**Kick-off: wheeled humanoid picking robot for shops**

We are a start-up that runs night and daytime shelf picking for grocery and drugstore chains. Staff for this work are hard to find, and the shops won't rebuild their shelving for a machine. We need a wheeled humanoid robot that picks packs from ordinary shelves and puts them into crates. Three shops are waiting for the first units. After that we plan 50 a year.

What it has to do:

- Carry 7.5 kg in each hand, both at once. It carries all shift, but holds goods out at arm's length only while placing them.
- Pick with a level hand from shelves 0.7 to 1.8 m above the floor, 300 mm in from the shelf edge. Packs are up to 75 mm across the grip.
- Work for four hours on a charge, then charge at a dock without help.
- Drive at 1.5 m/s or more on level indoor floors with door strips up to 10 mm high.
- Pass a door 900 mm wide and 2.0 m high, and move along a shelf in a 1.2 m aisle without room to manoeuvre.
- Weigh no more than 250 kg, the limit of the shops' goods lifts.

Staff and shoppers share the aisles. The robot must notice people on all sides and carry a stop button to IEC 60947-5-1. When stopped, it may neither sink nor drop its goods. Nothing may hang out that can catch on a shelf.

Hand tools will change, so each wrist must end in an ISO 9409-1-40-4-M6 face. A technician must reach battery and fuses with the robot standing.

This is a premium product: working units in the shops matter more than the last saving. Our builder is a small machine shop that assembles by hand. Injection moulding tools are out of the question at this volume.

## Design

**What the shelves and aisles ask**

Three load cases govern:

- carrying 15 kg all shift in a folded posture
- a full hand at arm's length for a moment
- a stop in any posture, with the power gone

I plan on 205 kg. A link-by-link estimate gives 218 kg, of which about 75 kg lies above the knee.

**1. A folding leg lifts the torso**

A telescopic mast would be simpler, but it keeps the shoulders over the middle of the base. The arm is 535 mm long to the wrist and 255 mm on to the middle of the grip pads. From shoulders 1,123 mm up, a level hand at 0.7 m reaches √(535² - 423²) + 255 = 583 mm forward, so only 583 - 340 - 50 = 193 mm into a shelf 50 mm from the base.

A leg with ankle, knee and hip brings the shoulders forward as it folds. With the ankle 59° back, the knee at 151.5° and the hip 90° back, the shoulders stand 316 mm ahead of the centre and 1,123 mm up. Straight, they stand at 440 + 255 + 510 + 575 = 1,780 mm.

The shin is 255 mm long and the thigh 510. Two equal links of 382 mm would put the folded knee's back 382 x sin 59° + 84 = 411 mm behind the centre, outside the base. The short shin keeps it at 303 mm, inside the base's 340.

**2. Four steered wheels and a turntable**

Two driven wheels with castors can't move sideways along a shelf. Four wheels that each steer ±140° can. A turntable under the ankle (±90°) and a waist (±120°) turn the body while the base stays parked.

- Each wheel drive gives 14 N m at 1,530°/s, or 374 W from a 400 W unit. On a 75 mm radius that is 2.0 m/s.
- The wheel hangs on one bent leg of 8 mm S355. A quarter of 218 + 15 = 233 kg, 56 mm aside, is 32 N m; across the 76 mm of steel beside the slot that makes about 40 MPa. With all the weight on two wheels it is 80, against a yield of 355.
- The base is 680 by 740 mm. Its frame is a 6 mm steel deck with welded 40 mm tube, since weight low down helps stability. The 28 kg battery lies 39 mm above the floor for the same reason.

**3. One family of joint drives**

Nineteen hollow joint modules in five sizes move leg, waist and arms. Geared motors with solid shafts would leave the cables no way through the joints.

| Joint | Demand, N m (estimated) | Rated / peak, N m |
|---|---|---|
| Knee, carrying | 75 kg x 9.81 x 0.50 m + 15 kg x 9.81 x 1.04 m = 521 | 600 / 1,000 |
| Ankle, carrying | 521 less 90 kg x 9.81 x 0.219 m, as the knee lies behind it = 328 | 400 / 800 |
| Shoulder, full reach | load 7.5 x 9.81 x 0.79 = 58, with the arm about 86 | pitch 80 / 150, roll 52 / 120 |
| Elbow, full reach | about 50 | 52 / 60 |
| Wrist pitch, level hand | load 7.5 x 9.81 x 0.255 = 19, with the hand about 21 | 10 / 28 |

The leg size, rated 400 N m, is too weak for the knee. A gear of larger diameter would deepen the 162 mm shin, but there are 248 mm between its cheeks. The knee module therefore grows in length, to 182 mm, with wider cycloid discs and a 60 mm stator. At 22 kPa in the air gap its motor gives 22,000 x 2π x 0.028² x 0.056 = 6.1 N m. Through 141:1 at 80% that is 685 N m.

The ankle's worst postures ask about 638 N m. Four M6 screws in its gear ring would hold only 4 x 14.2 kN x 0.15 x 0.058 m = 494 N m by friction, and a slipping ring would let the robot fall. The gear rings of turntable, ankle, knee and hip therefore have twelve each, which hold 1,482 N m, against peaks of 800 and, at the knee, 1,000.

Ankle, knee and hip each have a support bearing on the far side, so the output bearing doesn't carry the leg alone. The arms use strain wave gears, which are short enough for a limb 72 to 90 mm across.

**4. Elbow and wrist driven from up the limb**

A drive on the elbow pivot would be simplest, but it makes the pivot as large as the drive. I lay the drive across the limb, 95 mm above the elbow and 70 mm above the wrist, and swing the joint through a crank and links. The pivot's hub is hollow for the cable, and the drive's weight sits nearer the shoulder.

The price is link force. With the elbow straight, its crank stands 22° from dead centre, and 50 N m / (38 mm x sin 22°) = 3.5 kN. The 42CrMo4 pin carries that 4.1 mm from its seat, at about 170 MPa. If a stop loads it with the brake's full 1 x 160 = 160 N m, it sees about 550, against a yield of 900. Fatigue at the pressed seat has still to be worked out. The wrist has two links a quarter turn apart, so it has no dead centre: 21 N m / 18 mm = 1.2 kN at most.

**5. Stopping without sinking**

Two 270° laser scanners look out of a slot round the base from opposite corners. They and the stop button cut the 48 V supply, and spring-applied brakes close in all nineteen modules.

- Knee: 8 N m x 141 = 1,128 N m, against an estimated 726 in the worst leaning posture.
- Wrist: 0.4 x 100 = 40 N m, against 21.
- The bought grippers lock through their worms. At 235 N, 7.5 kg needs a friction of 74 / (2 x 235) = 0.16. They and the neck servos run on 24 V, which a stop leaves on, so they could still move and pinch: before release the safety controller must get a switch that cuts their motors too.

**6. Cables inside**

One eight-wire bus carries 48 V, 24 V and CAN from board to board through the hollow joints. In the arms 48 V runs over two AWG20 wires behind a 7.5 A fuse. The motion computer holds each arm to 6 A in the mean and 10 A for a second.

**Making 50 a year without injection moulds**

- **Module housings, end shields:** turned 7075. Bores and bearing seats share one axis.
- **Leg cheeks:** milled 7075, 20 mm thick, pocketed to a 6 mm floor.
- **Ankle and hip housings:** one A356 sand casting serves both, so one pattern and one core do; the three mouths are machined.
- **Shoulder brackets and arm yokes:** cut from extruded 6061 angle, with no weld at the corner.
- **Deck, forks, spine, leg panels:** laser-cut sheet, bent or rolled where needed.
- **Base covers:** thermoformed ABS with 1° draft, in halves that come off past the leg.
- **Arm covers and head:** printed PA12. The vest is printed resin with PA12 shoulder arches, in sections bonded together.
- **Bought:** gear sets, motors, brakes, bearings, wheel drives, steering and neck servos, grippers, force sensors, scanners, camera, computers, battery and switchgear.

**Assembly and service**

1. Build and test each joint module on the bench.
2. Weld the frame; fit wheels, steering, turntable, electronics and battery.
3. Add foot, ankle, shin and knee, then thigh and hip, threading the bus at each joint.
4. Add spine, shoulder drives, neck and chest electronics.
5. Build the arms aside, then hang them. Shims level each yoke with its cross drive before the inner cheek closes the fork.
6. Close head, vest and base, then set the joint zeros and prove the stop circuit.

For service, each skirt half comes off with four screws in the scanner slot. With both off, four more screws and four plugs free the battery, which slides out sideways. The base's fuses lie under the upper cover halves, the arms' on the chest board behind the front of the vest.

**Check against the brief**

- **7.5 kg in each hand:** lifted within every drive's peak torque. The knee carries it at 87% of its rating, and at 99% with both arms straight out; leaning far forward it exceeds the rating, so only for short spells. Arms straight out also ask 594 - 193 = 401 N m of the ankle, just over its rating. The ratings of shoulder, forearm and wrist do not cover every way of holding a full hand, so there the brakes must hold between moves. Heating to be tested.
- **Shelves 0.7 to 1.8 m, 300 mm in:** within the arm's reach; whether the lean limits (see below) allow it with full hands is to be tested. With the robot 50 mm off the shelf, the level hand reaches about 390 mm in at the bottom, where the chest stands foremost, and 400 mm at the top.
- **75 mm packs:** met, 85 mm stroke.
- **Four hours:** 48 V x 60 Ah = 2,880 Wh against 550 W x 4 h = 2,200 Wh. The mean draw is to be tested.
- **Dock charging:** rear contacts are there; 60 Ah at the charging lead's 20 A takes at least 3 h. Docking without help is to be tested.
- **1.5 m/s:** the wheel drives give 2.0; whether the tipping limits (see below) allow 1.5 with full hands is to be tested.
- **Door:** met, 740 mm wide and 1,480 high when folded. Straight, it is 2,139 mm high and must fold first.
- **1.2 m aisle:** met; folded, with both forearms lowered, the robot is about 1,050 mm long to the finger tips, and it can drive sideways.
- **250 kg:** met on the estimates, 205 to 218 kg; to be weighed.
- **10 mm strips:** 30 mm ground clearance, but the wheels have no suspension. To be tested.
- **People on all sides:** scanner coverage to be tested.
- **Stop button:** its 22.3 mm hole meets the standard. The switch itself isn't specified to it yet; the order must ask for that, with direct opening contacts. The head is red and the dish behind it painted yellow, since a grey head on bare metal wouldn't show as a stop.
- **Tool face:** met at the tool flange, with four M6 on a 40 mm circle, a 25 mm recess and a 6 mm pin. The force sensor is bolted to it, so a tool made for this face takes the place of sensor and gripper.
- **No sinking or dropping:** met on brake torque for leg and arms. How far a joint gives before its brake closes is to be tested. The grip on smooth or soft packs is to be tested. The neck has no brakes, so the head may nod.
- **Nothing to catch:** missed in part. No cable runs outside, but the cranks and links of elbow and wrist lie open on the arms' outer sides. They can also pinch fingers, so before release each of the four linkages must get a closed cover, which makes the arms wider there. Its shape and its fixing have to be worked out, as it must clear the links through 135° at the elbow and 160° at the wrist; the model doesn't have these covers yet.
- **Battery and fuses reached standing:** met.
- **50 a year:** no part needs an injection mould; assembly hours to be tested.
- **Cost:** not costed.

Weak spots, both still open:

- By the knee's motor sum, the leg-size motor holds 379 N m, not 400. Its stator must grow from 35 to 37 mm, which gives 403, and the housing with it; neither is in the model yet.
- Some far-leaning postures would tip the robot. The controller keeps the weight inside the wheels, which stand 470 by 510 mm apart. When carrying, it already lies up to 328 / (233 x 9.81) = 0.14 m ahead of the centre, 0.09 m short of the front wheels' line, and braking tips the robot further forward. The safety controller, which has no such function in the model yet, must therefore hold lean and speed to limits at which an emergency stop can't tip it; their values still have to be worked out and tested with full hands before release, and may cost speed and reach.

design.py (build123d, millimetres) builds the pieces and their assembly, and ends with product, the parts list, where each made piece names the folder of its shop programs. Part 1 of 4:

FILE: design.py
"""Wheeled humanoid retail picker: four steered wheels, a turntable, a folding leg, a waist, two seven-axis arms with grippers and a two-axis neck. It faces +x."""

import math
from collections import defaultdict, namedtuple
from dataclasses import dataclass, replace
from functools import cache, partial

from build123d import *


X, Y, Z = Vector(1, 0, 0), Vector(0, 1, 0), Vector(0, 0, 1)
HERE = Location()
WHITE, SILVER, BLACK, DARK = "#ebebeb paint", "#a2a2a0 paint", "#161616 paint", "#333335 paint"

# Pose, in degrees from a straight leg and hanging arms.
ANKLE_POSE, KNEE_POSE, HIP_POSE = 59, 151.5, -90
PAYLOAD_KG = 7.5  # each hand
ARM_POSE = {"right": (-4, 5, 22, 59, 0, 2, 0), "left": (89, -3, 77, 36, 0, 7, 0)}
JAW_POSE = {"right": 85, "left": 60}
ARM_AXES = (("shoulder pitch", -60, 180), ("shoulder roll", -15, 150), ("upper arm", -150, 150), ("elbow", 0, 135),
            ("forearm", -160, 160), ("wrist pitch", -80, 80), ("wrist roll", -160, 160))

# Base.
BASE_L, BASE_W, BASE_H, BASE_CORNER, BASE_EDGE, BASE_DRAFT = 680, 740, 350, 25, 6, 1
GROUND, SLOT_LOW, SLOT_HIGH, COVER_WALL = 30, 175, 211, 2.9
DECK_OPENING, SKIRT_OPENING = 262, (568, 574)
BASE_SEAM = 0.6  # cover and skirt part in halves to come off past the leg
BUTTON_AT, DISH_D, DISH_DEPTH = (253, -289), 82, 20
SCANNER_AT, SCANNER_D, SCANNER_H = (282, -318), 76, 38
SCANNER_SCREWS, SCANNER_SOCKET = [(-22, -16), (22, 16)], (6, -8)
DECK_L, DECK_W, DECK_Z, DECK_T = 660, 720, 215, 6
DECK_TOP = DECK_Z + DECK_T
BEAM, BEAM_WALL, SIDE_BEAM, SIDE_BEAM_Y = 40, 4, (-268, 170), 308
END_BEAM_L, END_BEAM_X = 430, 280
LUG, LUGS_AT, LUG_SCREW_Z, KEY_SWITCH_AT = (10, 30, 12), (125, 185), 7, 86
TRAY_W, TRAY_L, TRAY_Z, TRAY_T = 250, 560, 36, 3
BATTERY, BATTERY_SCREWS, BATTERY_SCREW_Z = (240, 540, 100), (-150, -50, 50, 150), 23
PILLAR_D, PILLARS, REST_D, RESTS = 25, [(313, -195), (-313, -195), (0, -343)], 16, [(148, 0), (-142, 0), (0, 156), (0, -156)]
DECK_WAYS, DECK_WAY_D, BEAM_WAY_D = [(92, 122), (-70, 258), (70, 258)], 30, 18
WHEEL_X, WHEEL_Y, WHEEL_R, WHEEL_W, RIM_R = 235, 255, 75, 45, 65
FORK_TOP, FORK_T, FORK_W, FORK_REACH, FORK_BEND = 168, 8, 90, 52, 15
POST_R, POST_CIRCLE, RING_CIRCLE, RING_H = 28, 22.5, 41.5, 15  # RU66 crossed roller ring
GEAR_MODULE, GEAR_TEETH, PINION_TEETH, GEAR_W = 1.5, 72, 24, 12
GEAR_CENTRES = GEAR_MODULE * (GEAR_TEETH + PINION_TEETH) / 2
SERVO_SHAFT_R, KEY_W, KEYWAY_TO = 7, 5, 9.3  # parallel key to DIN 6885
SERVO_LIFT, SERVO_FEET = 35, [(-36, -12), (36, -12), (-27, 27), (27, 27)]
POWER_BOARD, POWER_BOARD_AT, FUSE_POST, CHEST_BOARD = (120, 170), (225, 0), (-20, 8), (120, 84)

# Leg.
TURNTABLE_Z, ANKLE_Z, SHIN_L, THIGH_L, SHIN_R, THIGH_R = 329, 440, 255, 510, 81, 84
SHIN_IN, THIGH_IN, CHEEK_T, SIDE_COVER_T = 124, 150, 20, 4
COVER_SCREW_R, COVER_SCREW_PITCH = 71, 127.5
CHEEK_FLOOR, POCKET_R, AXLE_D, AXLE_CIRCLE = 6, 63, 56, 36
TEE_HALF, BARREL_R, COLUMN_R, COLUMN_H, COLUMN_CIRCLE, TEE_BLEND = 110, 80, 92, 95, 86, 5
TEE_CORE_R, TEE_SEAT_R, COLUMN_SEAT_R, FLANGE_CIRCLE = 68.5, 70, 80, 75
PEDESTAL_R, PEDESTAL_CIRCLE, PEDESTAL_T, COLLAR_R, COLLAR_H = 112, 100, 14, 101, 27
SHIN_WEB_AT, THIGH_WEB_AT, WEB_T, WEB_SCREWS = 118, 402, 12, (-48, -20, 20, 48)
WRAP_T, PANEL_T = 1.5, 2
KNEE_R, HOOD_R, HOOD_L = SHIN_R - WRAP_T, THIGH_R - PANEL_T, THIGH_WEB_AT + WEB_T / 2
HOOD_TURN, TONGUE_TURN = 90, 158  # degrees round the knee, over the thigh's whole width and between the shin's cheeks
KNEE_GROOVE, SHIN_PANEL_GAP, SHIN_WINDOW = 6.5, 30, (190, -25)
TIE_BARS, TIE_W, TIE_T, STUD_Y = (190, 330), 40, 15, 110

# Torso and head, measured from the hip axis.
WAIST_Z, DRUM_TOP, SHOULDER_Z, SHOULDER_Y = 214, 222, 575, 212
SPINE_IN, SPINE_T, SPINE_HALF, SPINE_FROM, SPINE_TO = 34, 8, 60, 226, 640
SPINE_WEB_W, SPINE_WEB_T, SPINE_WEB_SCREWS = 130, 4, (275, 385, 495, 625)
BLOCK_SCREWS, BLOCK_SCREW_Z = (-48, 0, 48), 240
SEAM_X, HEM_Z, ARMPIT_Z, SHELL_WALL, BAND_Z, BROW_Y = 10, 160, 410, 3, 460, 166
LAP, LAP_T, LAP_GAP = 20, 2.5, 0.2
# Height, back, front, half width, fullness.
TORSO = [(160, -118, 150, 132, 2.8), (280, -122, 149, 134, 2.8), (410, -126, 148, 141, 2.8), (500, -128, 144, 164, 2.6), (570, -127, 137, 186, 2.25),
         (625, -116, 123, 198, 2.1), (660, -98, 108, 170, 2), (695, -76, 102, 110, 2.1), (725, -55, 100, 81, 2.2), (760, -42, 97, 70, 2.1)]
COLLAR_Z, COLLAR_SLOPE = 721, 20
ARMHOLE_R, ARMHOLE_Z, ARMHOLE_FOOT, LINER_Y, LINER_TOP = 86, 562, 70, 126, 482
VENT_D, VENT_PITCH, VENT_COUNT, VENT_MIDDLE = 4, 20, (8, 11), (30, 285)
SHELL_SCREWS = [(y, z) for y in (-55, 55) for z in (245, 345, 450)]
HEAD = [(704, 2, 80, 42, 2), (714, -14, 94, 53, 2), (745, -34, 107, 64, 2), (800, -56, 120, 76, 2.1), (850, -63, 126, 82, 2.3),
        (890, -56, 119, 77, 2.4), (918, -33, 96, 58, 2.3), (931, 2, 60, 27, 2.1), (934, 24, 36, 6, 2)]
HEAD_SEAM_X, HEAD_WALL = 30, 2.5
VISOR_X, VISOR_R, VISOR_T, VISOR_H, VISOR_CORNER, VISOR_TURN, VISOR_TILT, VISOR_LEDGE = 124, 82, 2, 38, 16, 80, 10, 3
NECK_X, NECK_Z, NOD_Z, THROAT_Z, THROAT_W = 30, 646, 780, 733, 62
NECK_SERVO_R, NECK_SERVO_L, CARRIER_X, CARRIER_T, CARRIER_ARM_T, CAMERA_Z, HEAD_SCREWS = 22, 44, 64, 6, 8, 826, [(-35, 862), (35, 862)]

# Arms, measured from the middle of the shoulder, +y toward the body.
BRACKET_T, PITCH_FACE, ROLL_FACE, ARM_FACE = 12, 72, -42, -60
SHOULDER_R, SHOULDER_FRONT, SHOULDER_EDGE, SHOULDER_WALL, ROOT_R, ROOT_T = 47, 57, 8, 1.7, 56, 4
SADDLE_Z, SADDLE_FILLET, SADDLE_SLOPE, COWL_EDGE, COWL_COLLAR = -36, 12, 28, 8, 12
ARM_BRACKET_R, EYE_ROOT, BOSS_FACE, COWL_FLANK, PRINT_GAP = 38, 26, 55, 42.5, 0.2
ROLL_SPACER, CUP_L, SENSOR_L, COUPLING_R = 11, 14, 16, 37.5
LEVER_T, LINK_GAP, HUB_NECK_R, HUB_NECK_L = 8, 1.1, 24.5, 16
LEVER_OUT, SQUARE_DEPTH = 9, 4
KNUCKLE, INNER_PIVOT, FINGER, FINGER_BEND, JAW_OPEN = (30.5, 40), (12.5, 46.5), (37.5, 43), (31.5, -4), 85

# ISO 261 coarse threads: pitch, tap drill, clearance hole, counterbore, socket head, key.
Metric = namedtuple("Metric", "pitch core clear sunk head key")
M = {2: Metric(0.4, 1.6, 2.4, 4.4, 3.8, 1.5), 2.5: Metric(0.45, 2.05, 2.9, 5, 4.5, 2), 3: Metric(0.5, 2.5, 3.4, 6, 5.5, 2.5),
     4: Metric(0.7, 3.3, 4.5, 8, 7, 3), 5: Metric(0.8, 4.2, 5.5, 9.5, 8.5, 4), 6: Metric(1, 5, 6.6, 11, 10, 5),
     8: Metric(1.25, 6.8, 9, 14, 13, 6), 10: Metric(1.5, 8.5, 11, 17, 16, 8)}
# ISO 15 ball bearings: bore, outside, width, grams. V: with a full complement of balls.
BEARINGS = {"6702": (15, 21, 4, 4), "6704": (20, 27, 4, 6), "6804": (20, 32, 7, 18), "6805": (25, 37, 7, 22), "6806": (30, 42, 7, 26), "6806 V": (30, 42, 7, 30),
            "6910": (50, 72, 12, 130)}
SLIP, TEE_SLIP, PRESS, BOND = 0.015, 0.05, 0.01, 0.03  # on the radius: play of a spigot in a turned and in a milled seat, interference of a press fit, gap for adhesive
DOWEL_PLAY = 0.1  # in a link: the pilot centres it, and the dowel only clocks it
SEAT_GAP, FLOAT = 0.02, 0.5  # outer rings are set in retaining compound; a support bearing has room to find its place along the axis
FOUR, SIX, EIGHT, TWELVE = range(45, 360, 90), range(30, 360, 60), range(0, 360, 45), range(15, 360, 30)
GEAR_SCREWS, MOUNT_SCREWS, STACK_SCREWS = (30, 150, 210, 330), range(0, 360, 60), (45, 180, 315)
CASE_FACE, PILOT_H, BOARD_T, LINER_T = 2, 3, 1.6, 0.5
LEVER_Z = CASE_FACE - LEVER_OUT
Circle_of = namedtuple("Circle_of", "r m")


@dataclass(frozen=True)
class Drive:
    """A size of joint module. z runs from its output face back to its board."""
    name: str
    r: float
    length: float
    gearing: str
    ratio: int
    gear_r: float
    split: float  # where the output bearing ends and the gear begins
    gear_end: float
    out_r: float
    out_bolts: Circle_of
    out_angles: range
    pilot: float
    dowel: float
    case_bolts: Circle_of
    gear_screw: float
    tube: tuple  # outside, wall
    bearing: str
    motor: tuple  # stator radius, rotor radius, length, watts
    brake: tuple  # radius, length, N m
    lead_r: float
    lead_holes: tuple  # pitch, diameter
    room_r: float
    stack_bolts: Circle_of
    stack_screw: float
    rear_bolts: Circle_of
    torque: tuple  # rated, peak
    grams: tuple  # gear set, motor, brake
    gear_angles: tuple = GEAR_SCREWS  # of the screws that clamp the gear's fixed ring
    parent: "Drive" = None  # the size of which this is a longer form

    family = property(lambda d: d.parent or d)  # whose end shield, brake, encoder rings and board it takes
    wall_end = property(lambda d: d.gear_end + 1 + BEARINGS[d.bearing][2])
    stator_z = property(lambda d: d.wall_end + 1)
    shield_z = property(lambda d: d.stator_z + d.motor[2] + 1)
    brake_z = property(lambda d: d.shield_z + BEARINGS[d.bearing][2] + 1)
    shaft_end = property(lambda d: d.brake_z + d.brake[1])
    board_z = property(lambda d: d.shaft_end + 5)
    seat_r = property(lambda d: BEARINGS[d.bearing][0] / 2 - 0.5)
    flats = property(lambda d: 2 * d.seat_r - (0.8 if d.r < 50 else 1.6))  # across the two flats that drive the brake's disc
    tube_r = property(lambda d: d.tube[0] / 2)
    lead_way = property(lambda d: 12 if d.r < 50 else 16)
    ring_r = property(lambda d: (d.seat_r + 1.5, d.seat_r + 5.5))  # rims of the output's and the motor's magnet ring, over which the board reads them


# Shop goods are moved near the rated torques. A full hand at full reach lies between rated and repeated peak: the drives lift it, and the brakes hold it.
WRIST = Drive("Wrist", r=36, length=63, gearing="strain wave reducer size 14", ratio=100, gear_r=34, split=12, gear_end=20,
              out_r=24, out_bolts=Circle_of(19, 4), out_angles=FOUR, pilot=14, dowel=3, case_bolts=Circle_of(30.5, 3), gear_screw=20,
              tube=(10, 0.8), bearing="6702", motor=(23, 13, 11, 80), brake=(17.5, 6, 0.4), lead_r=21, lead_holes=(4.2, 0.9), room_r=29.5,
              stack_bolts=Circle_of(26, 2), stack_screw=25, rear_bolts=Circle_of(33, 3), torque=(10, 28), grams=(330, 70, 35))
ARM = Drive("Arm", r=45, length=76, gearing="strain wave reducer size 20", ratio=160, gear_r=43, split=16, gear_end=26,
            out_r=31, out_bolts=Circle_of(25, 4), out_angles=SIX, pilot=18, dowel=4, case_bolts=Circle_of(38.5, 4), gear_screw=25,
            tube=(14, 1), bearing="6704", motor=(29, 17, 16, 200), brake=(21, 8, 1), lead_r=25.5, lead_holes=(4.2, 0.9), room_r=36.5,
            stack_bolts=Circle_of(33, 2.5), stack_screw=25, rear_bolts=Circle_of(41, 4), torque=(52, 120), grams=(640, 170, 65))
TRUNK = Drive("Trunk", r=55, length=98, gearing="strain wave reducer size 25", ratio=100, gear_r=52.5, split=19, gear_end=32,
              out_r=39, out_bolts=Circle_of(32, 5), out_angles=SIX, pilot=22, dowel=5, case_bolts=Circle_of(47, 5), gear_screw=30,
              tube=(18, 1), bearing="6805", motor=(35, 21, 22, 400), brake=(27, 8, 2), lead_r=32, lead_holes=(4.8, 1.5), room_r=44,
              stack_bolts=Circle_of(39.5, 3), stack_screw=30, rear_bolts=Circle_of(49.5, 5), torque=(80, 150), grams=(1100, 330, 110))
LEG = Drive("Leg", r=67, length=142, gearing="cycloidal reducer size 42", ratio=141, gear_r=64.5, split=37, gear_end=62,
            out_r=49, out_bolts=Circle_of(39, 10), out_angles=SIX, pilot=25, dowel=8, case_bolts=Circle_of(58, 6), gear_screw=40,
            tube=(23, 1), bearing="6806", motor=(48, 28, 35, 1000), brake=(38, 16, 8), lead_r=43.5, lead_holes=(6, 2.1), room_r=58,
            stack_bolts=Circle_of(53, 3), stack_screw=40, rear_bolts=None, torque=(400, 800), grams=(6100, 950, 450), gear_angles=TWELVE)
# The knee holds the level thigh with both hands full, all shift. Behind the leg's flange it has wider cycloid discs and a longer motor, wound for the same current.
KNEE = replace(LEG, name="Knee", parent=LEG, length=182, gearing="heavy-series cycloidal reducer with wide discs, flange 159, rated 630 N m at 10 rpm", gear_end=77,
               gear_screw=55, tube=(23, 1.5), motor=(48, 28, 60, 1000), torque=(600, 1000), grams=(7600, 1630, 450))


# angles: of the pins on crank and lever. bow: how far a link's middle lies aside.
Links = namedtuple("Links", "throw angles crank_r lever_r nose_r pin_d flange_d w t bow")


@dataclass(frozen=True)
class Fork:
    """A limb that ends in a fork: a drive lies across it and swings the hub through crank, links and lever. Its origin is that drive's middle."""
    name: str
    limb: str
    drive: Drive
    top: float  # up to the drive that carries the limb
    reach: float  # down to the pivot
    wall: float
    neck: float  # half width of the cheeks below the drive
    eye_r: float
    bearing: str  # on the cable's side
    lever_bearing: str
    square: tuple  # through which the lever turns the hub: across flats, corner radius
    links: Links
    phase: float  # the crank's angle from the limb when it is straight
    torque: tuple  # rated, and the peak to which the controller holds the linkage
    hub_r: float
    hub_drop: float
    hub_offset: float
    way_d: float

    half = property(lambda f: (f.drive.length - CASE_FACE) / 2)
    cheek_r = property(lambda f: f.drive.r + 2)
    pins = property(lambda f: ring(f.links.throw, f.links.angles))
    shank_d = property(lambda f: f.links.pin_d - 0.5)
    clocking = property(lambda f: Rot(0, 0, f.links.angles[0]))  # of the output under the crank: the pins stand between its screws
    cover_screws = property(lambda f: [(x * (f.neck - 7), -(f.cheek_r + f.reach - f.eye_r) / 2) for x in (-1, 1)])
    top_screws = property(lambda f: [(x * (f.neck - 6), f.top - f.wall / 2) for x in (-1, 1)])  # close the fork: through the inner cheek into the yoke's top


# Near dead centre a full hand puts 3.5 kN on the elbow's link; pins, square and lever bearing are sized for that.
ELBOW = Fork("Elbow", "Upper arm", ARM, top=54, reach=95, wall=8, neck=24, eye_r=27, bearing="6805", lever_bearing="6806 V", square=(23, 4),
             links=Links(throw=38, angles=(0,), crank_r=31, lever_r=25, nose_r=9, pin_d=10, flange_d=18, w=19, t=6, bow=8),
             phase=22, torque=(52, 60), hub_r=26, hub_drop=55, hub_offset=15, way_d=16)
# The wrist's two links stand a quarter turn apart, so it has no dead centre: a full hand puts 1.2 kN on a link at most.
HAND = Fork("Wrist", "Forearm", WRIST, top=62, reach=70, wall=6, neck=18, eye_r=20, bearing="6704", lever_bearing="6804", square=(15, 2.7),
            links=Links(throw=18, angles=(-45, 45), crank_r=26, lever_r=20, nose_r=7.5, pin_d=8, flange_d=15, w=14, t=4.5, bow=12),
            phase=180, torque=WRIST.torque, hub_r=20, hub_drop=46, hub_offset=0, way_d=13)
CHEEK_COVER_H = 10
BUS_SLOT_W, CHEEK_GAP = 14, 0.2  # the bus's way out of a fork's top; the inner cheek ends short of the drive above it
SHIM_T = 0.5  # between a yoke's top and its inner cheek, chosen to lie level with the cross drive's back


# Places, sketches and holes that many pieces share.

def frame(origin, z, x):
    return Plane(origin, x_dir=x, z_dir=z).location


def point(place, *xyz):
    return (place * Pos(*xyz)).position


def way(place, *xyz):
    return point(place, *xyz) - place.position


def ring(r, angles, centre=(0, 0)):
    return [(centre[0] + r * math.cos(math.radians(a)), centre[1] + r * math.sin(math.radians(a))) for a in angles]


def corners(length, width):
    return [(x * length / 2, y * width / 2) for x in (-1, 1) for y in (-1, 1)]


def up(points, z=0, on=HERE):
    """Places on a face that looks along +z of a frame."""
    return [on * Pos(x, y, z) for x, y in points]


def down(points, z=0, on=HERE):
    """Places on a face that looks along -z of a frame."""
    return [on * Pos(x, y, z) * Rot(180, 0, 0) for x, y in points]


Bore = namedtuple("Bore", "place d depth end thread fitted reamed sink", defaults=("through", 0, 0, 0, 0))


def drilled(places, d, depth, end="through"):
    """Plain holes, which go "through" or end "flat" or in a "point"."""
    return [Bore(p, d, depth, end) for p in places]


def cleared(places, m, depth, sunk=0):
    """Clearance holes, counterbored so deep."""
    return (drilled(places, M[m].sunk, sunk, "flat") if sunk else []) + drilled([p * Pos(0, 0, -sunk) for p in places], M[m].clear, depth - sunk)


def countersunk(places, m, depth):
    """Clearance holes for ISO 10642 heads."""
    return [Bore(p, M[m].clear, depth, sink=2.24 * m) for p in places]


def tapped(places, m, depth, through=False):
    return [Bore(p, M[m].core, depth if through else depth + 2.5 * M[m].pitch, "through" if through else "point", m, depth) for p in places]


def reamed(places, d, depth, through=True):
    """H7 holes with a lead-in."""
    under = d - (0.2 if d <= 13 else 0.5)
    return [Bore(p, under, depth if through else depth + 1, "through" if through else "point", 0, depth, d, d + 0.8) for p in places]


def section(*points):
    """The half section of a round piece from (radius, z); a third number chamfers that corner."""
    outline = []
    for k, corner in enumerate(points):
        here = Vector(*corner[:2])
        beside = [Vector(*points[j % len(points)][:2]) for j in (k - 1, k + 1)]
        outline += [here + (v - here).normalized() * corner[2] for v in beside] if len(corner) > 2 else [here]
    return Plane.XZ * Face(Wire.make_polygon(outline))


def band(inner, outer, start, end):
    return section((inner, start), (outer, start), (outer, end), (inner, end))


@cache
def hole_shape(d, depth, end, thread, fitted, reamed, sink):
    mouth = (thread or reamed or d) / 2
    outline = [(0, 0), *([(sink / 2, 0), (mouth, mouth - sink / 2)] if sink else [(mouth, 0)])]
    outline += [(mouth, -fitted), (d / 2, -fitted), (d / 2, -depth)] if 0 < fitted < depth else [(mouth, -depth)]
    return Solid.revolve(section(*outline, (0, -depth - (0.3 * d if end == "point" else 0))), 360, Axis.Z)


def with_holes(piece, holes, **more):
    """Drills a piece. It keeps its blank and its list of holes for the shop."""
    with BuildPart() as done:
        add(piece.part)
        if holes:
            add([hole.place * hole_shape(*hole[1:]) for hole in holes], mode=Mode.SUBTRACT)
    part = done.part
    vars(part).update(blank=piece.part, holes=holes, **more)
    return part


def hull(*circles):
    """The outline stretched round circles (x, y, radius), given counter-clockwise; radius 0 is a corner."""
    lines = []
    for (x0, y0, r0), (x1, y1, r1) in zip(circles, circles[1:] + circles[:1]):
        a = math.atan2(y1 - y0, x1 - x0) - math.acos((r0 - r1) / math.hypot(x1 - x0, y1 - y0))
        out = Vector(math.cos(a), math.sin(a))
        lines.append((Vector(x0, y0) + out * r0, Vector(x1, y1) + out * r1))
    edges = []
    for (a, b), (c, _) in zip(lines, lines[1:] + lines[:1]):
        edges += [Edge.make_line(a, b), *([Edge.make_tangent_arc(b, b - a, c)] if (c - b).length > 1e-6 else [])]
    return Face(Wire(edges))


Bend = namedtuple("Bend", "start angle radius")


def allowance(bend, t):
    k = 0.38 if bend.radius <= t else 0.43 if bend.radius <= 3 * t else 0.5
    return math.radians(bend.angle) * (bend.radius + k * t)


def sheet(flat, t, bends=(), holes=()):
    """A piece of sheet from its flat outline. A bend runs along y, starts at its x, and folds up what lies beyond."""
    strip = lambda a, b: (flat & Face(Wire.make_polygon([(a, -999), (b, -999), (b, 999), (a, 999)]))).faces()
    with BuildPart() as piece:
        extrude(strip(max([b.start for b in bends if b.start < 0], default=-999), min([b.start for b in bends if b.start > 0], default=999)), t, dir=Z)
        for bend in bends:
            side = math.copysign(1, bend.start)
            length, hinge = side * allowance(bend, t), Axis((bend.start, 0, t + bend.radius), -side * Y)
            for box in (zone.bounding_box() for zone in strip(bend.start, bend.start + length)):
                edge = Wire.make_polygon([(bend.start, y, z) for y, z in ((box.min.Y, 0), (box.max.Y, 0), (box.max.Y, t), (box.min.Y, t))])
                revolve(Face(edge), hinge, bend.angle)
            for leg in strip(bend.start + length, side * 999):
                add(Solid.extrude(leg, Z * t).translate(X * -length).rotate(hinge, bend.angle))
    return with_holes(piece, list(holes), flat=flat, thickness=t, bends=bends)


def gear_outline(teeth, backlash=0.1):
    """Involute teeth of 20 degrees, one of them on +x."""
    pitch = GEAR_MODULE * teeth / 2
    base, root, tip = pitch * math.cos(math.radians(20)), pitch - 1.25 * GEAR_MODULE, pitch + GEAR_MODULE
    involute = lambda r: math.tan(math.acos(min(base / r, 1))) - math.acos(min(base / r, 1))
    half = lambda r: (math.pi * GEAR_MODULE / 2 - backlash) / (2 * pitch) + involute(pitch) - involute(r)
    at = lambda r, a: Vector(r * math.cos(a), r * math.sin(a))
    edges = []
    for k in range(teeth):
        a, b = (2 * math.pi * j / teeth for j in (k, k + 1))
        rise, fall = ([at(r, a + side * half(r)) for r in (root, pitch, tip)] for side in (-1, 1))
        edges += [Edge.make_three_point_arc(*rise), Edge.make_line(rise[2], fall[2]), Edge.make_three_point_arc(*fall[::-1]), Edge.make_line(fall[0], at(root, b - half(root)))]
    return Face(Wire(edges))


def row_at(rows, z):
    """The row at a height, on curves through the given rows that never overshoot them."""
    rates = [[(v - u) / (b[0] - a[0]) for u, v in zip(a, b)] for a, b in zip(rows, rows[1:])]
    slopes = [rates[0], *([2 * p * q / (p + q) if p * q > 0 else 0 for p, q in zip(a, b)] for a, b in zip(rates, rates[1:])), rates[-1]]
    k = min(max(sum(r[0] <= z for r in rows) - 1, 0), len(rows) - 2)
    h = rows[k + 1][0] - rows[k][0]
    t = (z - rows[k][0]) / h
    return [(1 + 2 * t) * (1 - t) ** 2 * a + t * (1 - t) ** 2 * h * p + t * t * (3 - 2 * t) * b + t * t * (t - 1) * h * q
            for a, b, p, q in zip(rows[k], rows[k + 1], slopes[k], slopes[k + 1])]


def half_body(rows, heights, seam, side, wall=0):
    """The front (side 1) or back half of a lofted body; with a wall, the room inside it."""
    outlines = []
    for z in heights:
        row, above = row_at(rows, z), row_at(rows, z + 0.1)
        inset = [wall * math.hypot(1, (b - a) / 0.1) for a, b in zip(row, above)]
        k = 2 if side > 0 else 1
        deep, wide, n = abs(row[k] - seam) - inset[k], row[3] - inset[3], row[4]
        points = []
        for c, s in ring(1, range(-90, 91, 15)):
            r = (abs(c) ** n + abs(s) ** n) ** (-1 / n)
            points.append(Vector(seam + side * deep * r * c, wide * r * s, z))
        ends = [X * (out * side * deep * math.radians(15)) for out in (1, -1)]
        outlines.append(Wire([Edge.make_spline(points, ends, parameters=list(range(13)), scale=False), Edge.make_line(points[-1], points[0])]))
    return Solid.make_loft(outlines)


def steps(start, end, count):
    return [start + (end - start) * k / count for k in range(count + 1)]


SHAPES, PIECES = {}, {}


def made(material, finish, **more):
    """Lists make_some_piece as the piece "Some piece"."""
    def listed(function):
        folder = function.__name__.removeprefix("make_")
        name = folder.replace("_", " ").capitalize()
        SHAPES[name], PIECES[name] = function, {"folder": folder, "material": material, "finish": finish, **more}
        return function
    return listed


def bought(name, sold_as, shape, grams=None, finish="steel", **more):
    SHAPES[name], PIECES[name] = shape, {"bought": sold_as, "finish": finish, **({"grams": round(grams, 1)} if grams else {}), **more}
    return name


AL6061, AL7075, AL5052, S235, S355, CRMO = "aluminium 6061-T6", "aluminium 7075-T6", "aluminium 5052-H32", "mild steel S235", "structural steel S355", "alloy steel 42CrMo4"


# Standard parts. Cap screws are of class 12.9, the others of 10.9; all that go into metal get thread locker.

def round_part(profile, holes=()):
    with BuildPart() as piece:
        revolve(profile)
    return with_holes(piece, list(holes))


def screw_shape(standard, m, length):
    head = {"ISO4762": [(m / 2, 0), (M[m].head / 2, 0), (M[m].head / 2, m, m / 10), (0, m)],
            "ISO7380": [(m / 2, 0), (0.95 * m, 0), (0.95 * m, 0.1 * m), (0.8 * m, 0.28 * m), (0.42 * m, 0.55 * m), (0, 0.55 * m)],
            "ISO10642": [(m / 2, -0.62 * m), (1.12 * m, 0), (0, 0)]}[standard]
    with BuildPart() as piece:
        revolve(section((0, -length), (m / 2, -length, m / 10), *head))
        with BuildSketch(Plane.XY.offset(head[-1][1])):
            RegularPolygon((M[m].key if standard == "ISO4762" else 0.625 * m) / 2, 6, major_radius=False)
        extrude(amount=-0.4 * m, mode=Mode.SUBTRACT)
    return piece.part


def screw(m, length, standard="ISO4762"):
    kind = {"ISO4762": "Cap", "ISO7380": "Button", "ISO10642": "Countersunk"}[standard]
    return bought(f"{kind} screw M{m}x{length}", f"{standard} M{m}x{length}", partial(screw_shape, standard, m, length), finish="zinc steel")


def dowel(d, length):
    return bought(f"Dowel {d}x{length}", f"ISO2338 {d}x{length}", lambda: round_part(section((0, 0), (d / 2, 0, 0.3), (d / 2, length, 0.3), (0, length))))


def spacer(m, length):
    return bought(f"Spacer M{m}x{length}", f"round aluminium spacer, bore {M[m].clear}, {length} long", lambda: round_part(band(M[m].clear / 2, m, 0, length)),
                  0.006 * m * m * length, "aluminium", material="aluminium")


def shim(m):
    return bought(f"Shim M{m}", f"steel shim washer for M{m}, {M[m].head} across, from a set of 0.3 to 0.7 thick", lambda: round_part(band(m / 2 + 0.1, M[m].head / 2, 0, SHIM_T)), material="steel")


def liner(d, length):
    """Keeps wires off the edges of a hole."""
    return bought(f"Liner {d:g}x{length}", f"nylon sleeve {d:g} x {length}, wall {LINER_T}", lambda: round_part(band(d / 2 - LINER_T, d / 2 - BOND, -length, 0)), finish="white plastic", material="PA6")


def seat_of(number):
    """The radius of a bearing's seat."""
    return BEARINGS[number][1] / 2 + SEAT_GAP


def bearing(number):
    """Inner and outer ring."""
    bore, outside, width, grams = BEARINGS[number]
    a, b = bore / 2, outside / 2
    race = a + 0.32 * (b - a)
    sold_as = "BEARING 6805" if number == "6805" else f"sealed {'full-complement ' * number.endswith('V')}ball bearing {number}, {bore} x {outside} x {width}"
    outer = [(race + 0.02, 0.3), (b - 0.32 * (b - a), 0.3), (b - 0.32 * (b - a), 0), (b, 0)]
    return (bought(f"Bearing {number} inner ring", sold_as, lambda: round_part(band(a, race, 0, width)), 0.3 * grams),
            bought(f"Bearing {number} outer ring", sold_as, lambda: round_part(section(*outer, *[(r, width - z) for r, z in outer[::-1]])), 0.7 * grams))


# Joint modules: the pieces that the shop makes.

def output_holes(d, face, t, sunk=0, pilot=None):
    """What a link of thickness t needs to sit on a drive's output: pilot, dowel hole and screw holes."""
    return (reamed(up([(0, 0)], 0, face), d.pilot, pilot or t, through=not pilot)
            + reamed(up([(-d.out_bolts.r, 0)], 0, face), d.dowel + DOWEL_PLAY, t if t <= 4 * d.dowel else 2 * d.dowel, through=t <= 4 * d.dowel)
            + cleared(down(ring(d.out_bolts.r, d.out_angles), -t, face), d.out_bolts.m, t, sunk))


def housing(d):
    seat = seat_of(d.bearing)
    front = CASE_FACE + 0.3 if d.rear_bolts else d.split
    with BuildPart() as piece:
        revolve(section((d.gear_r, front, 0.5), (d.r, front, 0.5), (d.r, d.length, 0.5), (d.room_r, d.length, 0.5), (d.room_r, d.shield_z),
                        (d.motor[0], d.shield_z, 0.5), (d.motor[0], d.stator_z), (d.motor[0] - 1.5, d.stator_z), (d.motor[0] - 1.5, d.wall_end),
                        (seat, d.wall_end, 0.3), (seat, d.gear_end + 1), (seat - 1, d.gear_end + 1), (seat - 1, d.gear_end), (d.gear_r, d.gear_end)))
    holes = tapped(down(ring(d.case_bolts.r, d.gear_angles), d.gear_end), d.case_bolts.m, 2 * d.case_bolts.m + 1)
    holes += tapped(up(ring(d.stack_bolts.r, STACK_SCREWS), d.shield_z), d.stack_bolts.m, math.ceil(d.stack_screw + d.shield_z - d.board_z - BOARD_T + 1))
    if d.rear_bolts:
        holes += tapped(up(ring(d.rear_bolts.r, FOUR), d.length), d.rear_bolts.m, 2 * d.rear_bolts.m + 2)
    return with_holes(piece, holes)


def rotor_shaft(d):
    bore, seat, journal, rotor = d.tube_r + 0.75, d.seat_r + PRESS, d.seat_r + 0.505, d.seat_r + 1.5
    front, collar = d.split + 1, d.shield_z - 3
    with BuildPart() as piece:
        revolve(section((bore, front), (seat, front, 0.3), (seat, d.gear_end - 0.5), (journal, d.gear_end - 0.5), (journal, d.wall_end), (rotor, d.wall_end, 0.3),
                        (rotor, collar), (rotor + 1, collar), (rotor + 1, collar + 2), (rotor, collar + 2), (rotor, d.shield_z), (journal, d.shield_z),
                        (journal, d.brake_z + 0.5), (seat, d.brake_z + 0.5), (seat, d.shaft_end, 0.3), (bore, d.shaft_end)))
        with BuildSketch(Plane.XY.offset(d.brake_z + 0.5)), GridLocations(0, d.flats + 2, 1, 2):
            Rectangle(2 * seat, 2)
        extrude(amount=d.brake[1], mode=Mode.SUBTRACT)
    return with_holes(piece, [])


def end_shield(d):
    seat, rim, floor = seat_of(d.bearing), d.room_r - SLIP, d.brake_z - 0.8
    with BuildPart() as piece:
        revolve(section((seat, d.shield_z, 0.3), (rim, d.shield_z, 0.5), (rim, d.brake_z, 0.3), (seat - 1, d.brake_z), (seat - 1, floor), (seat, floor)))
    t = d.brake_z - d.shield_z
    return with_holes(piece, cleared(up(ring(d.stack_bolts.r, STACK_SCREWS), d.brake_z), d.stack_bolts.m, t) + drilled(up([(d.lead_r, 0)], d.brake_z), d.lead_way, t))


def cable_tube(d):
    """Turns with the output: it keeps the cables off the rotor and carries the output's magnet ring to the board."""
    with BuildPart() as piece:
        with BuildSketch(Plane.XY.offset(1)):
            Circle(d.tube_r)
            Circle(d.tube_r - d.tube[1], mode=Mode.SUBTRACT)
        extrude(amount=d.shaft_end + 2)
    return with_holes(piece, [])


BUS = ("+48V", "+48V", "GND", "GND", "+24V", "0V", "CANH", "CANL")
WHEEL_BUS, LOGIC_BUS = BUS[1:3] + BUS[4:], BUS[4:]
ARM_FUSE = 7.5  # amps, on each arm's 48 V
PEG_D, PEG_PITCH, PEG_AHEAD = 1.7, 17.5, 7.18  # holes for the two pegs of a Nano-Fit 105313 socket, ahead of its pins


def bus_socket_y(d):
    return 30 if d.r > 50 else d.room_r - 4


def brake_pads(d):
    return 2 - d.brake[0], 0


def driver_board(d):
    with BuildPart() as piece:
        with BuildSketch():
            Circle(d.room_r - 0.5)
            Circle(d.tube_r + 0.5, mode=Mode.SUBTRACT)
            with Locations(*ring(d.stack_bolts.r, STACK_SCREWS)):
                Circle(d.stack_bolts.m / 2 + 0.1, mode=Mode.SUBTRACT)
            with Locations((d.lead_r, 0)), GridLocations(0, d.lead_holes[0], 1, 3):
                Circle(d.lead_holes[1] / 2, mode=Mode.SUBTRACT)
            if d.r < 50:
                with GridLocations(PEG_PITCH, 2 * (bus_socket_y(d) - PEG_AHEAD), 2, 2):
                    Circle(PEG_D / 2, mode=Mode.SUBTRACT)
        extrude(amount=BOARD_T)
    return piece.part


def output_spacer(d, length, r):
    with BuildPart() as piece:
        revolve(section((d.pilot / 2, 0, 0.4), (r, 0, 0.5), (r, -length, 0.5), (d.pilot / 2 - SLIP, -length), (d.pilot / 2 - SLIP, -length - PILOT_H, 0.4),
                        (d.pilot / 2 - 2, -length - PILOT_H, 0.8), (d.pilot / 2 - 2, -PILOT_H - 1), (d.pilot / 2, -PILOT_H - 1)))
    return with_holes(piece, output_holes(d, HERE, length)[1:])


@made(AL7075, WHITE)
def make_wrist_housing():
    return housing(WRIST)


@made(CRMO, "steel")
def make_wrist_rotor_shaft():
    return rotor_shaft(WRIST)


@made(AL7075, "aluminium")
def make_wrist_end_shield():
    return end_shield(WRIST)


@made(AL6061, "aluminium")
def make_wrist_cable_tube():
    return cable_tube(WRIST)


@made("FR4", "green")
def make_wrist_driver_board():
    return driver_board(WRIST)


@made(AL7075, WHITE)
def make_arm_housing():
    return housing(ARM)


@made(CRMO, "steel")
def make_arm_rotor_shaft():
    return rotor_shaft(ARM)


@made(AL7075, "aluminium")
def make_arm_end_shield():
    return end_shield(ARM)


@made(AL6061, "aluminium")
def make_arm_cable_tube():
    return cable_tube(ARM)


@made("FR4", "green")
def make_arm_driver_board():
    return driver_board(ARM)


@made(AL7075, WHITE)
def make_trunk_housing():
    return housing(TRUNK)


@made(CRMO, "steel")
def make_trunk_rotor_shaft():
    return rotor_shaft(TRUNK)


@made(AL7075, "aluminium")
def make_trunk_end_shield():
    return end_shield(TRUNK)


@made(AL6061, "aluminium")
def make_trunk_cable_tube():
    return cable_tube(TRUNK)


@made("FR4", "green")
def make_trunk_driver_board():
    return driver_board(TRUNK)


@made(AL7075, "aluminium")
def make_leg_housing():
    return housing(LEG)


@made(CRMO, "steel")
def make_leg_rotor_shaft():
    return rotor_shaft(LEG)


@made(AL7075, "aluminium")
def make_leg_end_shield():
    return end_shield(LEG)


@made(AL6061, "aluminium")
def make_leg_cable_tube():
    return cable_tube(LEG)


@made("FR4", "green")
def make_leg_driver_board():
    return driver_board(LEG)


@made(AL7075, "aluminium")
def make_knee_housing():
    return housing(KNEE)


@made(CRMO, "steel")
def make_knee_rotor_shaft():
    return rotor_shaft(KNEE)


@made(AL6061, "aluminium")
def make_knee_cable_tube():
    return cable_tube(KNEE)


# Joint modules: the pieces that are bought.

def gear_screw_seat(d):
    return d.gear_end + 1.5 * d.case_bolts.m + 1 - d.gear_screw


def output_bearing_outer(d):
    race, roller = d.out_r + 0.04, (5 + d.split) / 2
    flange = [(BARREL_R - 0.5, CASE_FACE, 0.5), (BARREL_R - 0.5, 14), (TEE_SEAT_R - SLIP, 14), (TEE_SEAT_R - SLIP, 19, 0.5), (d.gear_r - SLIP, 19)]
    with BuildPart() as piece:
        revolve(section((d.out_r + 2.5, CASE_FACE), *([(d.gear_r - SLIP, CASE_FACE)] if d.rear_bolts else flange), (d.gear_r - SLIP, d.split), (race, d.split),
                        (race, roller + 2), (race + 2, roller), (race, roller - 2), (race, 5), (d.out_r + 2.5, 5)))
    holes = cleared(down(ring(d.case_bolts.r, d.gear_angles), CASE_FACE), d.case_bolts.m, d.split - CASE_FACE, gear_screw_seat(d) - CASE_FACE)
    if d.rear_bolts:
        return with_holes(piece, holes + tapped(down(ring(d.case_bolts.r, MOUNT_SCREWS), CASE_FACE), d.case_bolts.m, d.split - CASE_FACE, through=True))
    return with_holes(piece, holes + cleared(down(ring(FLANGE_CIRCLE, TWELVE), CASE_FACE), 5, 12, 5.5))


def output_bearing_inner(d):
    roller, bore = (5 + d.split) / 2, d.tube_r - d.tube[1]
    with BuildPart() as piece:
        revolve(section((bore, -PILOT_H, 1.2), (d.pilot / 2 - SLIP, -PILOT_H, 0.4), (d.pilot / 2 - SLIP, 0), (d.out_r, 0, 0.4), (d.out_r, roller - 2), (d.out_r + 2, roller),
                        (d.out_r, roller + 2), (d.out_r, d.split - 1), (d.tube_r + BOND, d.split - 1), (d.tube_r + BOND, 1), (bore, 1)))
    return with_holes(piece, tapped(down(ring(d.out_bolts.r, d.out_angles)), d.out_bolts.m, d.split - 1, through=True)
                      + drilled(down([(-d.out_bolts.r, 0)]), d.dowel - 2 * PRESS, d.dowel + 1, "flat"))


def gear_set(d):
    """Reducer and output bearing, sold as one unit: its parts on the case, on the output and on the rotor."""
    sold_as = f"{d.gearing}, {d.ratio}:1, hollow, with crossed roller output bearing and lip seal"
    cycloidal = d.family is LEG
    fixed, moving, driving = ("pin ring", "cycloid carrier", "eccentric") if cycloidal else ("circular spline", "flexspline", "wave generator")
    teeth, cam, back = d.out_r - 1, d.seat_r + 9 if cycloidal else d.out_r - 2, d.gear_end - 0.5
    part = lambda name, shape, share, **more: bought(f"{d.name} {name}", sold_as, shape, share * d.grams[0], **more)
    return ([part("output bearing outer ring", partial(output_bearing_outer, d), 0.3, finish=SILVER if cycloidal else "steel"),  # the leg's flanges are painted with it
             part("output seal", lambda: round_part(band(d.out_r + 0.02, d.out_r + 2.5, CASE_FACE + 0.5, 5)), d.out_r / 16 / d.grams[0], finish="black rubber"),
             part(fixed, lambda: round_part(section((teeth + 0.05, d.split), (d.gear_r - SLIP, d.split), (d.gear_r - SLIP, d.gear_end, 0.6), (teeth + 0.05, d.gear_end)),
                                            cleared(down(ring(d.case_bolts.r, d.gear_angles), d.split), d.case_bolts.m, d.gear_end - d.split)), 0.225)],
            [part("output bearing inner ring", partial(output_bearing_inner, d), 0.28),
             part(moving, lambda: round_part(section((d.tube_r + 1, d.split - 1), (teeth, d.split - 1), (teeth, back), (cam, back), (cam, d.split), (d.tube_r + 1, d.split))),
                  0.15 if cycloidal else 0.05)],
            [part(driving, lambda: round_part(section((d.seat_r, d.split + 1), (cam - 0.05, d.split + 1), (cam - 0.05, back), (d.seat_r, back, 0.3))), 0.04 if cycloidal else 0.14)])


def stator(d):
    outside, inside, length = d.motor[0] - BOND, d.motor[1] + 0.5, d.motor[2]
    with BuildPart() as piece:
        revolve(section((inside, d.stator_z, 1), (outside, d.stator_z, 0.5), (outside, d.stator_z + length, 0.5), (inside, d.stator_z + length, 1)))
        with BuildSketch(Plane.XY.offset(d.stator_z)):
            with PolarLocations(inside, 12, 15):
                Rectangle(1.4 * (outside - inside), 1)
        extrude(amount=length, mode=Mode.SUBTRACT)
    return piece.part


def motor_kit(d):
    sold_as = f"frameless brushless motor {2 * d.motor[0]} x {d.motor[2]}, 48 V {d.motor[3]} W"
    rotor = lambda: round_part(section((d.seat_r + 1.5 + BOND, d.stator_z + 2), (d.motor[1], d.stator_z + 2), (d.motor[1], d.shield_z - 3), (d.seat_r + 1.5 + BOND, d.shield_z - 3, 0.3)))
    return bought(f"{d.name} stator", sold_as, partial(stator, d), 0.75 * d.grams[1], "copper"), bought(f"{d.name} rotor", sold_as, rotor, 0.25 * d.grams[1], "blackened steel")


def brake_body(d):
    r, z, bore = d.brake[0], d.brake_z, d.seat_r + 3
    with BuildPart() as piece:
        with BuildSketch(Plane.XY.offset(z)):
            for angle in STACK_SCREWS:
                with PolarLocations((r + d.stack_bolts.r) / 2, 1, angle):
                    SlotCenterToCenter(d.stack_bolts.r - r, 2 * d.stack_bolts.m + 1)
        extrude(amount=1)
        revolve(section((bore, z), (r, z), (r, d.shaft_end), (bore, d.shaft_end), (bore, z + 2.6), (r - 2, z + 2.6), (r - 2, z + 1.4), (bore, z + 1.4)))
    return with_holes(piece, cleared(up(ring(d.stack_bolts.r, STACK_SCREWS), z + 1), d.stack_bolts.m, 1))


def brake_disc(d):
    z, hub, rim = d.brake_z, d.seat_r + 2.5, d.brake[0] - 2.5
    with BuildPart() as piece:
        revolve(section((0, z + 0.5), (hub, z + 0.5), (hub, z + 1.5), (rim, z + 1.5), (rim, z + 2.5), (hub, z + 2.5), (hub, d.shaft_end - 2), (0, d.shaft_end - 2)))
        with BuildSketch(Plane.XY.offset(z)):
            Circle(d.seat_r + BOND)
            Rectangle(2 * hub, d.flats + 2 * BOND, mode=Mode.INTERSECT)
        extrude(amount=d.brake[1], mode=Mode.SUBTRACT)
        chamfer(piece.faces().sort_by(Axis.Z)[0].inner_wires()[0].edges(), 0.4)
    return piece.part


def brake_kit(d):
    sold_as = f"spring-applied brake 48 V, {d.brake[2]} N m, hub with two flats"
    return (bought(f"{d.name} brake", sold_as, partial(brake_body, d), 0.85 * d.grams[2], "blackened steel"),
            bought(f"{d.name} brake disc", sold_as, partial(brake_disc, d), 0.15 * d.grams[2]))


def magnet_rings(d):
    z, hub, (edge, rim), kind = d.shaft_end, d.seat_r + 2.5, d.ring_r, "bonded NdFeB, magnetised across its diameter"
    motor = lambda: round_part(section((d.seat_r + BOND, z - 2), (hub, z - 2), (hub, z + 0.4), (rim, z + 0.4), (rim, z + 3), (hub, z + 3), (hub, z + 1), (d.seat_r + BOND, z + 1)))
    output = lambda: round_part(band(d.tube_r + BOND, edge, z + 1.4, z + 3))
    return (bought(f"{d.name} motor encoder ring", f"encoder magnet ring {2 * rim:g} mm, {kind}", motor, rim / 4, "dark grey plastic"),
            bought(f"{d.name} output encoder ring", f"encoder magnet ring {2 * edge:g} mm, {kind}", output, hub / 6, "dark grey plastic"))


# Base.

WHEELS = {f"{end} {side}": Pos(x * WHEEL_X, y * WHEEL_Y) * Rot(0, 0, 90 + 90 * y) for end, x in (("front", 1), ("rear", -1)) for side, y in (("right", -1), ("left", 1))}
HALF_TURNS = (HERE, Rot(0, 0, 180))
FORK_PLACE, AXLE_PLACE = frame((0, 0, FORK_TOP), -Z, Y), frame((0, 0, WHEEL_R), Y, X)
RIM_FACE, RIM_BOLTS, HUB_BOLTS = 6 - WHEEL_W / 2, 20, 32
Unit = namedtuple("Unit", "sold_as size grams at sockets fins", defaults=(0,))
# Switchgear and computers on the deck
UNITS = {
    "Motion computer": Unit("fanless computer 24 V 40 W with CAN FD and WLAN", (120, 170, 50), 1100, (-225, 0), {"bus": ("Micro-Fit 2x2", 48, -60)}, 7),
    "Safety controller": Unit("two-channel safety controller 24 V 5 W", (110, 70, 40), 350, (60, -215),
                              {"bus": ("Micro-Fit 2x2", 40, 22), "stop": ("Micro-Fit 2x2", 40, 0), "front": ("Micro-Fit 2x2", 40, -22), "coil": ("Micro-Fit 2x1", -40, 22),
                               "rear": ("Micro-Fit 2x2", -40, -22)}),
    "Brake chopper": Unit("brake chopper with resistor 48 V 300 W", (100, 60, 40), 600, (-85, -290), {"bus": ("Mini-Fit 2x1", 38, 0)}, 5),
    "Converter": Unit("DC-DC converter 48 V to 24 V 300 W, common negative", (110, 60, 40), 600, (70, 190), {"in": ("XT30", 42, 16), "out": ("Mini-Fit 2x1", 42, -14)}, 6),
    "Main switchgear": Unit("battery disconnect unit 48 V: 30 A fuse, precharge and two 24 V contactors", (100, 70, 50), 700, (-70, 185),
                            {"in": ("XT60", -30, 18), "out": ("XT60", 34, -20), "coil": ("Micro-Fit 2x1", -34, -20)}),
}
VISION_COMPUTER = Unit("vision computer 24 V 40 W with fan, CAN FD and WLAN", (100, 90, 40), 700, None, {}, 6)
PLUGS = {"Micro-Fit 2x1": (3.9, 6.9, 6), "Micro-Fit 2x2": (6.9, 6.9, 6), "Mini-Fit 2x1": (5.4, 9.6, 9), "Mini-Fit 2x3": (13.8, 9.6, 9),
         "XT30": (10.2, 5.2, 6), "XT60": (15.5, 8.2, 8), "JST PH 4": (9.8, 4.5, 4.5), "SMA": (8, 8, 5)}


def socket(plug, mouth):
    """Adds a socket for a plug to the part being built; the mouth looks along its +z and stands 3 proud. It shows its round pins, or its key."""
    wide, high, deep = PLUGS[plug]
    with Locations(mouth):
        Box(wide + 3, high + 3, deep + 1, align=(Align.CENTER, Align.CENTER, Align.MAX))
        Box(wide + 0.4, high + 0.4, deep, align=(Align.CENTER, Align.CENTER, Align.MAX), mode=Mode.SUBTRACT)
        with Locations(*{"XT60": [(-3.6, 0), (3.6, 0)], "SMA": [(0, 0)]}.get(plug, [(wide / 2 + 1, 0)])):
            Cylinder(1.5, deep, align=(Align.CENTER, Align.CENTER, Align.MAX))


def unit_feet(unit):
    return [(side * (unit.size[0] / 2 + 6), 0) for side in (-1, 1)]


def unit_mouth(unit, name):
    plug, x, y = unit.sockets[name]
    return plug, Pos(x, y, unit.size[2] + 3)


def unit_case(unit, mouths=()):
    length, width, height = unit.size
    with BuildPart() as piece:
        with BuildSketch():
            RectangleRounded(length + 24, width - 20, 4)
        extrude(amount=2)
        with BuildSketch():
            RectangleRounded(length, width, 4)
        extrude(amount=height)
        if unit.fins:
            with Locations((-12, 0, height)), GridLocations(12, 0, unit.fins, 1):
                Box(7, width, 16, mode=Mode.SUBTRACT)
        for plug, mouth in [*mouths, *(unit_mouth(unit, name) for name in unit.sockets)]:
            socket(plug, mouth)
    return with_holes(piece, cleared(up(unit_feet(unit), 2), 4, 2))

def board_holes(size):
    return corners(size[0] - 10, size[1] - 10) + ([FUSE_POST] if size == POWER_BOARD else [])


def plain_board(size):
    with BuildPart() as piece:
        with BuildSketch():
            RectangleRounded(*size, 3)
            with Locations(*board_holes(size)):
                Circle(1.6, mode=Mode.SUBTRACT)
        extrude(amount=BOARD_T)
    return piece.part


@made("FR4", "green")
def make_power_board():
    return plain_board(POWER_BOARD)


@made(S235, SILVER)
def make_deck():
    with BuildSketch() as flat:
        RectangleRounded(DECK_L, DECK_W, 18)
        Circle(BARREL_R + 0.2, mode=Mode.SUBTRACT)
        with Locations(*WHEELS.values()):
            Circle(POST_R + 4, mode=Mode.SUBTRACT)
        with Locations(*DECK_WAYS, *[turn * Pos(*SCANNER_AT) * Pos(*SCANNER_SOCKET) for turn in HALF_TURNS]):
            Circle(DECK_WAY_D / 2, mode=Mode.SUBTRACT)
        with Locations(POWER_BOARD_AT, UNITS["Motion computer"].at), GridLocations(0, 84, 1, 2):
            RectangleRounded(56, 46, 15, mode=Mode.SUBTRACT)
    holes = tapped(up(ring(PEDESTAL_CIRCLE, TWELVE), DECK_T), 6, DECK_T, True) + cleared(up(RESTS, DECK_T), 6, DECK_T)
    holes += tapped(up(board_holes(POWER_BOARD), DECK_T, Pos(*POWER_BOARD_AT)), 3, DECK_T, True)
    for wheel in WHEELS.values():
        holes += tapped(up(ring(RING_CIRCLE, MOUNT_SCREWS), DECK_T, wheel), 4, DECK_T, True) + tapped(up(SERVO_FEET, DECK_T, wheel * Pos(0, GEAR_CENTRES)), 5, DECK_T, True)
    for unit in UNITS.values():
        holes += tapped(up(unit_feet(unit), DECK_T, Pos(*unit.at)), 4, DECK_T, True)
    for turn in HALF_TURNS:
        holes += cleared(up(SCANNER_SCREWS, DECK_T, turn * Pos(*SCANNER_AT)), 4, DECK_T) + cleared(up(PILLARS, DECK_T, turn), 6, DECK_T)
    return sheet(flat.sketch, DECK_T, holes=holes)


@made(S235, SILVER)
def make_battery_tray():
    bends = [Bend(side * (TRAY_W / 2 - TRAY_T), 90, TRAY_T) for side in (-1, 1)]
    wall = DECK_Z - TRAY_Z - 2 * TRAY_T
    with BuildSketch() as flat:
        Rectangle(2 * (bends[1].start + allowance(bends[1], TRAY_T) + wall), TRAY_L)
        with GridLocations(TRAY_W + wall, 170, 2, 3):
            RectangleRounded(90, 120, 20, mode=Mode.SUBTRACT)
        with Locations(*[(bends[1].start + allowance(bends[1], TRAY_T) + BATTERY_SCREW_Z - TRAY_T, y) for y in BATTERY_SCREWS]):
            Circle(M[6].clear / 2, mode=Mode.SUBTRACT)
    return sheet(flat.sketch, TRAY_T, bends)


def beam(start, end, holes=()):
    with BuildPart() as piece:
        with BuildSketch(Plane.YZ.offset(start)):
            RectangleRounded(BEAM, BEAM, BEAM_WALL + 1)
            RectangleRounded(BEAM - 2 * BEAM_WALL, BEAM - 2 * BEAM_WALL, 1, mode=Mode.SUBTRACT)
        extrude(amount=end - start)
    return with_holes(piece, list(holes))


@made(S235, SILVER)
def make_side_beam():
    return beam(*SIDE_BEAM)


CHARGER_PLACE, CHARGER_SCREWS = frame((0, -BEAM / 2, 0), -Y, X), [(-55, 0), (55, 0)]
KEY_PLACE, KEY_SCREWS = CHARGER_PLACE * Pos(KEY_SWITCH_AT, 0), [(-14, 0), (14, 0)]


@made(S235, SILVER)
def make_end_beam():
    screws = up(CHARGER_SCREWS + [(side * x, LUG_SCREW_Z - BEAM / 2) for side in (-1, 1) for x in LUGS_AT], 0, CHARGER_PLACE) + up(KEY_SCREWS, 0, KEY_PLACE)
    return beam(-END_BEAM_L / 2, END_BEAM_L / 2, tapped(screws, 4, BEAM_WALL, True) + drilled([CHARGER_PLACE, KEY_PLACE], BEAM_WAY_D, BEAM))


def tub(low, high, wall=0):
    """The form of a base cover, or with a wall the room under it."""
    with BuildPart() as piece:
        with BuildSketch(Plane.XY.offset(low)):
            RectangleRounded(BASE_L - 2 * wall, BASE_W - 2 * wall, BASE_CORNER - wall)
        extrude(amount=high - low - wall, taper=BASE_DRAFT)  # draft for the forming tool
        fillet(piece.faces().sort_by(Axis.Z)[-1].edges(), BASE_EDGE - wall)
    return piece.part


def half_cover(buttons):
    outside, room = tub(SLOT_HIGH, BASE_H), tub(SLOT_HIGH, BASE_H, COVER_WALL)
    with BuildPart() as piece:
        add(outside)
        add(room, mode=Mode.SUBTRACT)
        with Locations((0, 0, BASE_H)):
            Hole(DECK_OPENING / 2, 2 * COVER_WALL)
        for at in buttons:
            with Locations((*at, BASE_H)):
                Hole(DISH_D / 2 - 3, 2 * COVER_WALL)
        split(bisect_by=Plane.XZ.offset(BASE_SEAM / 2))
    return piece.part


@made("ABS", SILVER)
def make_right_base_cover():
    return half_cover([BUTTON_AT])


@made("ABS", SILVER)
def make_left_base_cover():
    return half_cover([])


LUG_PLACES = [frame((side * (END_BEAM_X + BEAM / 2), -y, SLOT_LOW), Z, side * X) for side in (-1, 1) for y in LUGS_AT]
LUG_SCREW, SKIRT_SCREWS = frame((LUG[0], 0, LUG_SCREW_Z), X, Y), [(LUG[0] / 2, y) for y in (-9, 9)]


@made("ABS", SILVER)
def make_base_skirt():
    outside, room = tub(GROUND, SLOT_LOW), tub(GROUND, SLOT_LOW, COVER_WALL)
    with BuildPart() as piece:
        add(outside)
        add(room, mode=Mode.SUBTRACT)
        with BuildSketch(Plane.XY.offset(SLOT_LOW)):
            RectangleRounded(*SKIRT_OPENING, 25)
        extrude(amount=-2 * COVER_WALL, mode=Mode.SUBTRACT)
        split(bisect_by=Plane.XZ.offset(BASE_SEAM / 2))
    return with_holes(piece, cleared([place for lug in LUG_PLACES for place in up(SKIRT_SCREWS, 0, lug)], 4, COVER_WALL))


@made(AL6061, "aluminium")
def make_skirt_lug():
    """Stands in the scanner slot, where a key reaches its screw. The skirt is screwed to it from below."""
    with BuildPart() as piece:
        Box(*LUG, align=(Align.MIN, Align.CENTER, Align.MIN))
    return with_holes(piece, cleared([LUG_SCREW], 4, LUG[0]) + tapped(down(SKIRT_SCREWS), 4, LUG[2], True))


def cover_post(d):
    with BuildPart() as piece:
        with BuildSketch():
            Circle(d / 2)
        extrude(amount=BASE_H - COVER_WALL - DECK_TOP)
    return with_holes(piece, tapped(down([(0, 0)]), 6, 13))


@made(AL6061, "aluminium")
def make_cover_pillar():
    return cover_post(PILLAR_D)


@made(AL6061, "aluminium")
def make_cover_rest():
    return cover_post(REST_D)


@made(AL6061, "yellow paint")
def make_button_dish():
    """Sinks the stop button into the deck; its hole is 22.3 to IEC 60947-5-1."""
    r = DISH_D / 2
    with BuildPart() as piece:
        revolve(section((11.15, -DISH_DEPTH), (r - 15, -DISH_DEPTH), (r - 5.5, -6), (r - 5.5, 1.5, 0.8), (r, 1.5, 0.8), (r, 0), (r - 3.1, 0), (r - 3.1, -8),
                        (r - 13, -DISH_DEPTH - 3), (11.15, -DISH_DEPTH - 3)))
    return with_holes(piece, [])


@made(S355, "black paint")
def make_wheel_fork():
    bend = Bend(FORK_REACH - FORK_BEND, 90, FORK_BEND)
    drop = FORK_TOP - WHEEL_R
    bent = bend.start + allowance(bend, FORK_T)
    axle = bent + drop - FORK_T - bend.radius
    with BuildSketch() as flat:
        with Locations((axle / 2, 0)):
            SlotCenterToCenter(axle, FORK_W)
        with Locations((bent / 2 + 4, 0)):
            SlotCenterToCenter(bent + 8, 14, mode=Mode.SUBTRACT)
    leg = frame((FORK_REACH, 0, drop), -X, Y)
    return sheet(flat.sketch, FORK_T, [bend], cleared(down(ring(POST_CIRCLE, FOUR)), 5, FORK_T) + cleared(down(ring(HUB_BOLTS, FOUR), -FORK_T, leg), 6, FORK_T) + reamed([leg], 20, FORK_T))


@made(AL7075, "black paint")
def make_steering_post():
    with BuildPart() as piece:
        revolve(section((9, FORK_TOP, 2), (POST_R, FORK_TOP, 0.5), (POST_R, DECK_TOP, 0.5), (17.5 - SLIP, DECK_TOP), (17.5 - SLIP, DECK_TOP + 7, 0.6), (9, DECK_TOP + 7, 1)))
    return with_holes(piece, tapped(down(ring(POST_CIRCLE, FOUR), FORK_TOP), 5, 14) + tapped(up(ring(POST_CIRCLE, SIX), DECK_TOP), 4, 13))


def spur_gear(teeth, blank, holes=(), keyed=False):
    outline = gear_outline(teeth)
    with BuildPart() as turned:
        revolve(blank)
    with BuildPart() as piece:
        add(turned.part)
        with BuildSketch():
            Circle(GEAR_MODULE * teeth)
            add(outline, mode=Mode.SUBTRACT)
        extrude(amount=GEAR_W, mode=Mode.SUBTRACT)
        if keyed:
            Box(KEYWAY_TO, KEY_W, GEAR_W, align=(Align.MIN, Align.CENTER, Align.MIN), mode=Mode.SUBTRACT)
    part = with_holes(piece, list(holes), teeth=teeth)
    part.blank = turned.part
    return part


@made(CRMO, "blackened steel")
def make_steering_gear():
    tip = GEAR_MODULE * (GEAR_TEETH / 2 + 1)
    blank = section((10, -8, 1), (17.5 - SLIP, -8, 0.6), (17.5 - SLIP, -2), (POST_R, -2), (POST_R, 0), (tip, 0), (tip, GEAR_W), (10, GEAR_W, 2))
    return spur_gear(GEAR_TEETH, blank, cleared(up(ring(POST_CIRCLE, SIX), GEAR_W), 4, GEAR_W + 2))


@made(CRMO, "blackened steel")
def make_steering_pinion():
    tip = GEAR_MODULE * (PINION_TEETH / 2 + 1)
    return spur_gear(PINION_TEETH, section((SERVO_SHAFT_R, 0, 0.5), (tip, 0), (tip, GEAR_W), (SERVO_SHAFT_R, GEAR_W, 0.5)), keyed=True)
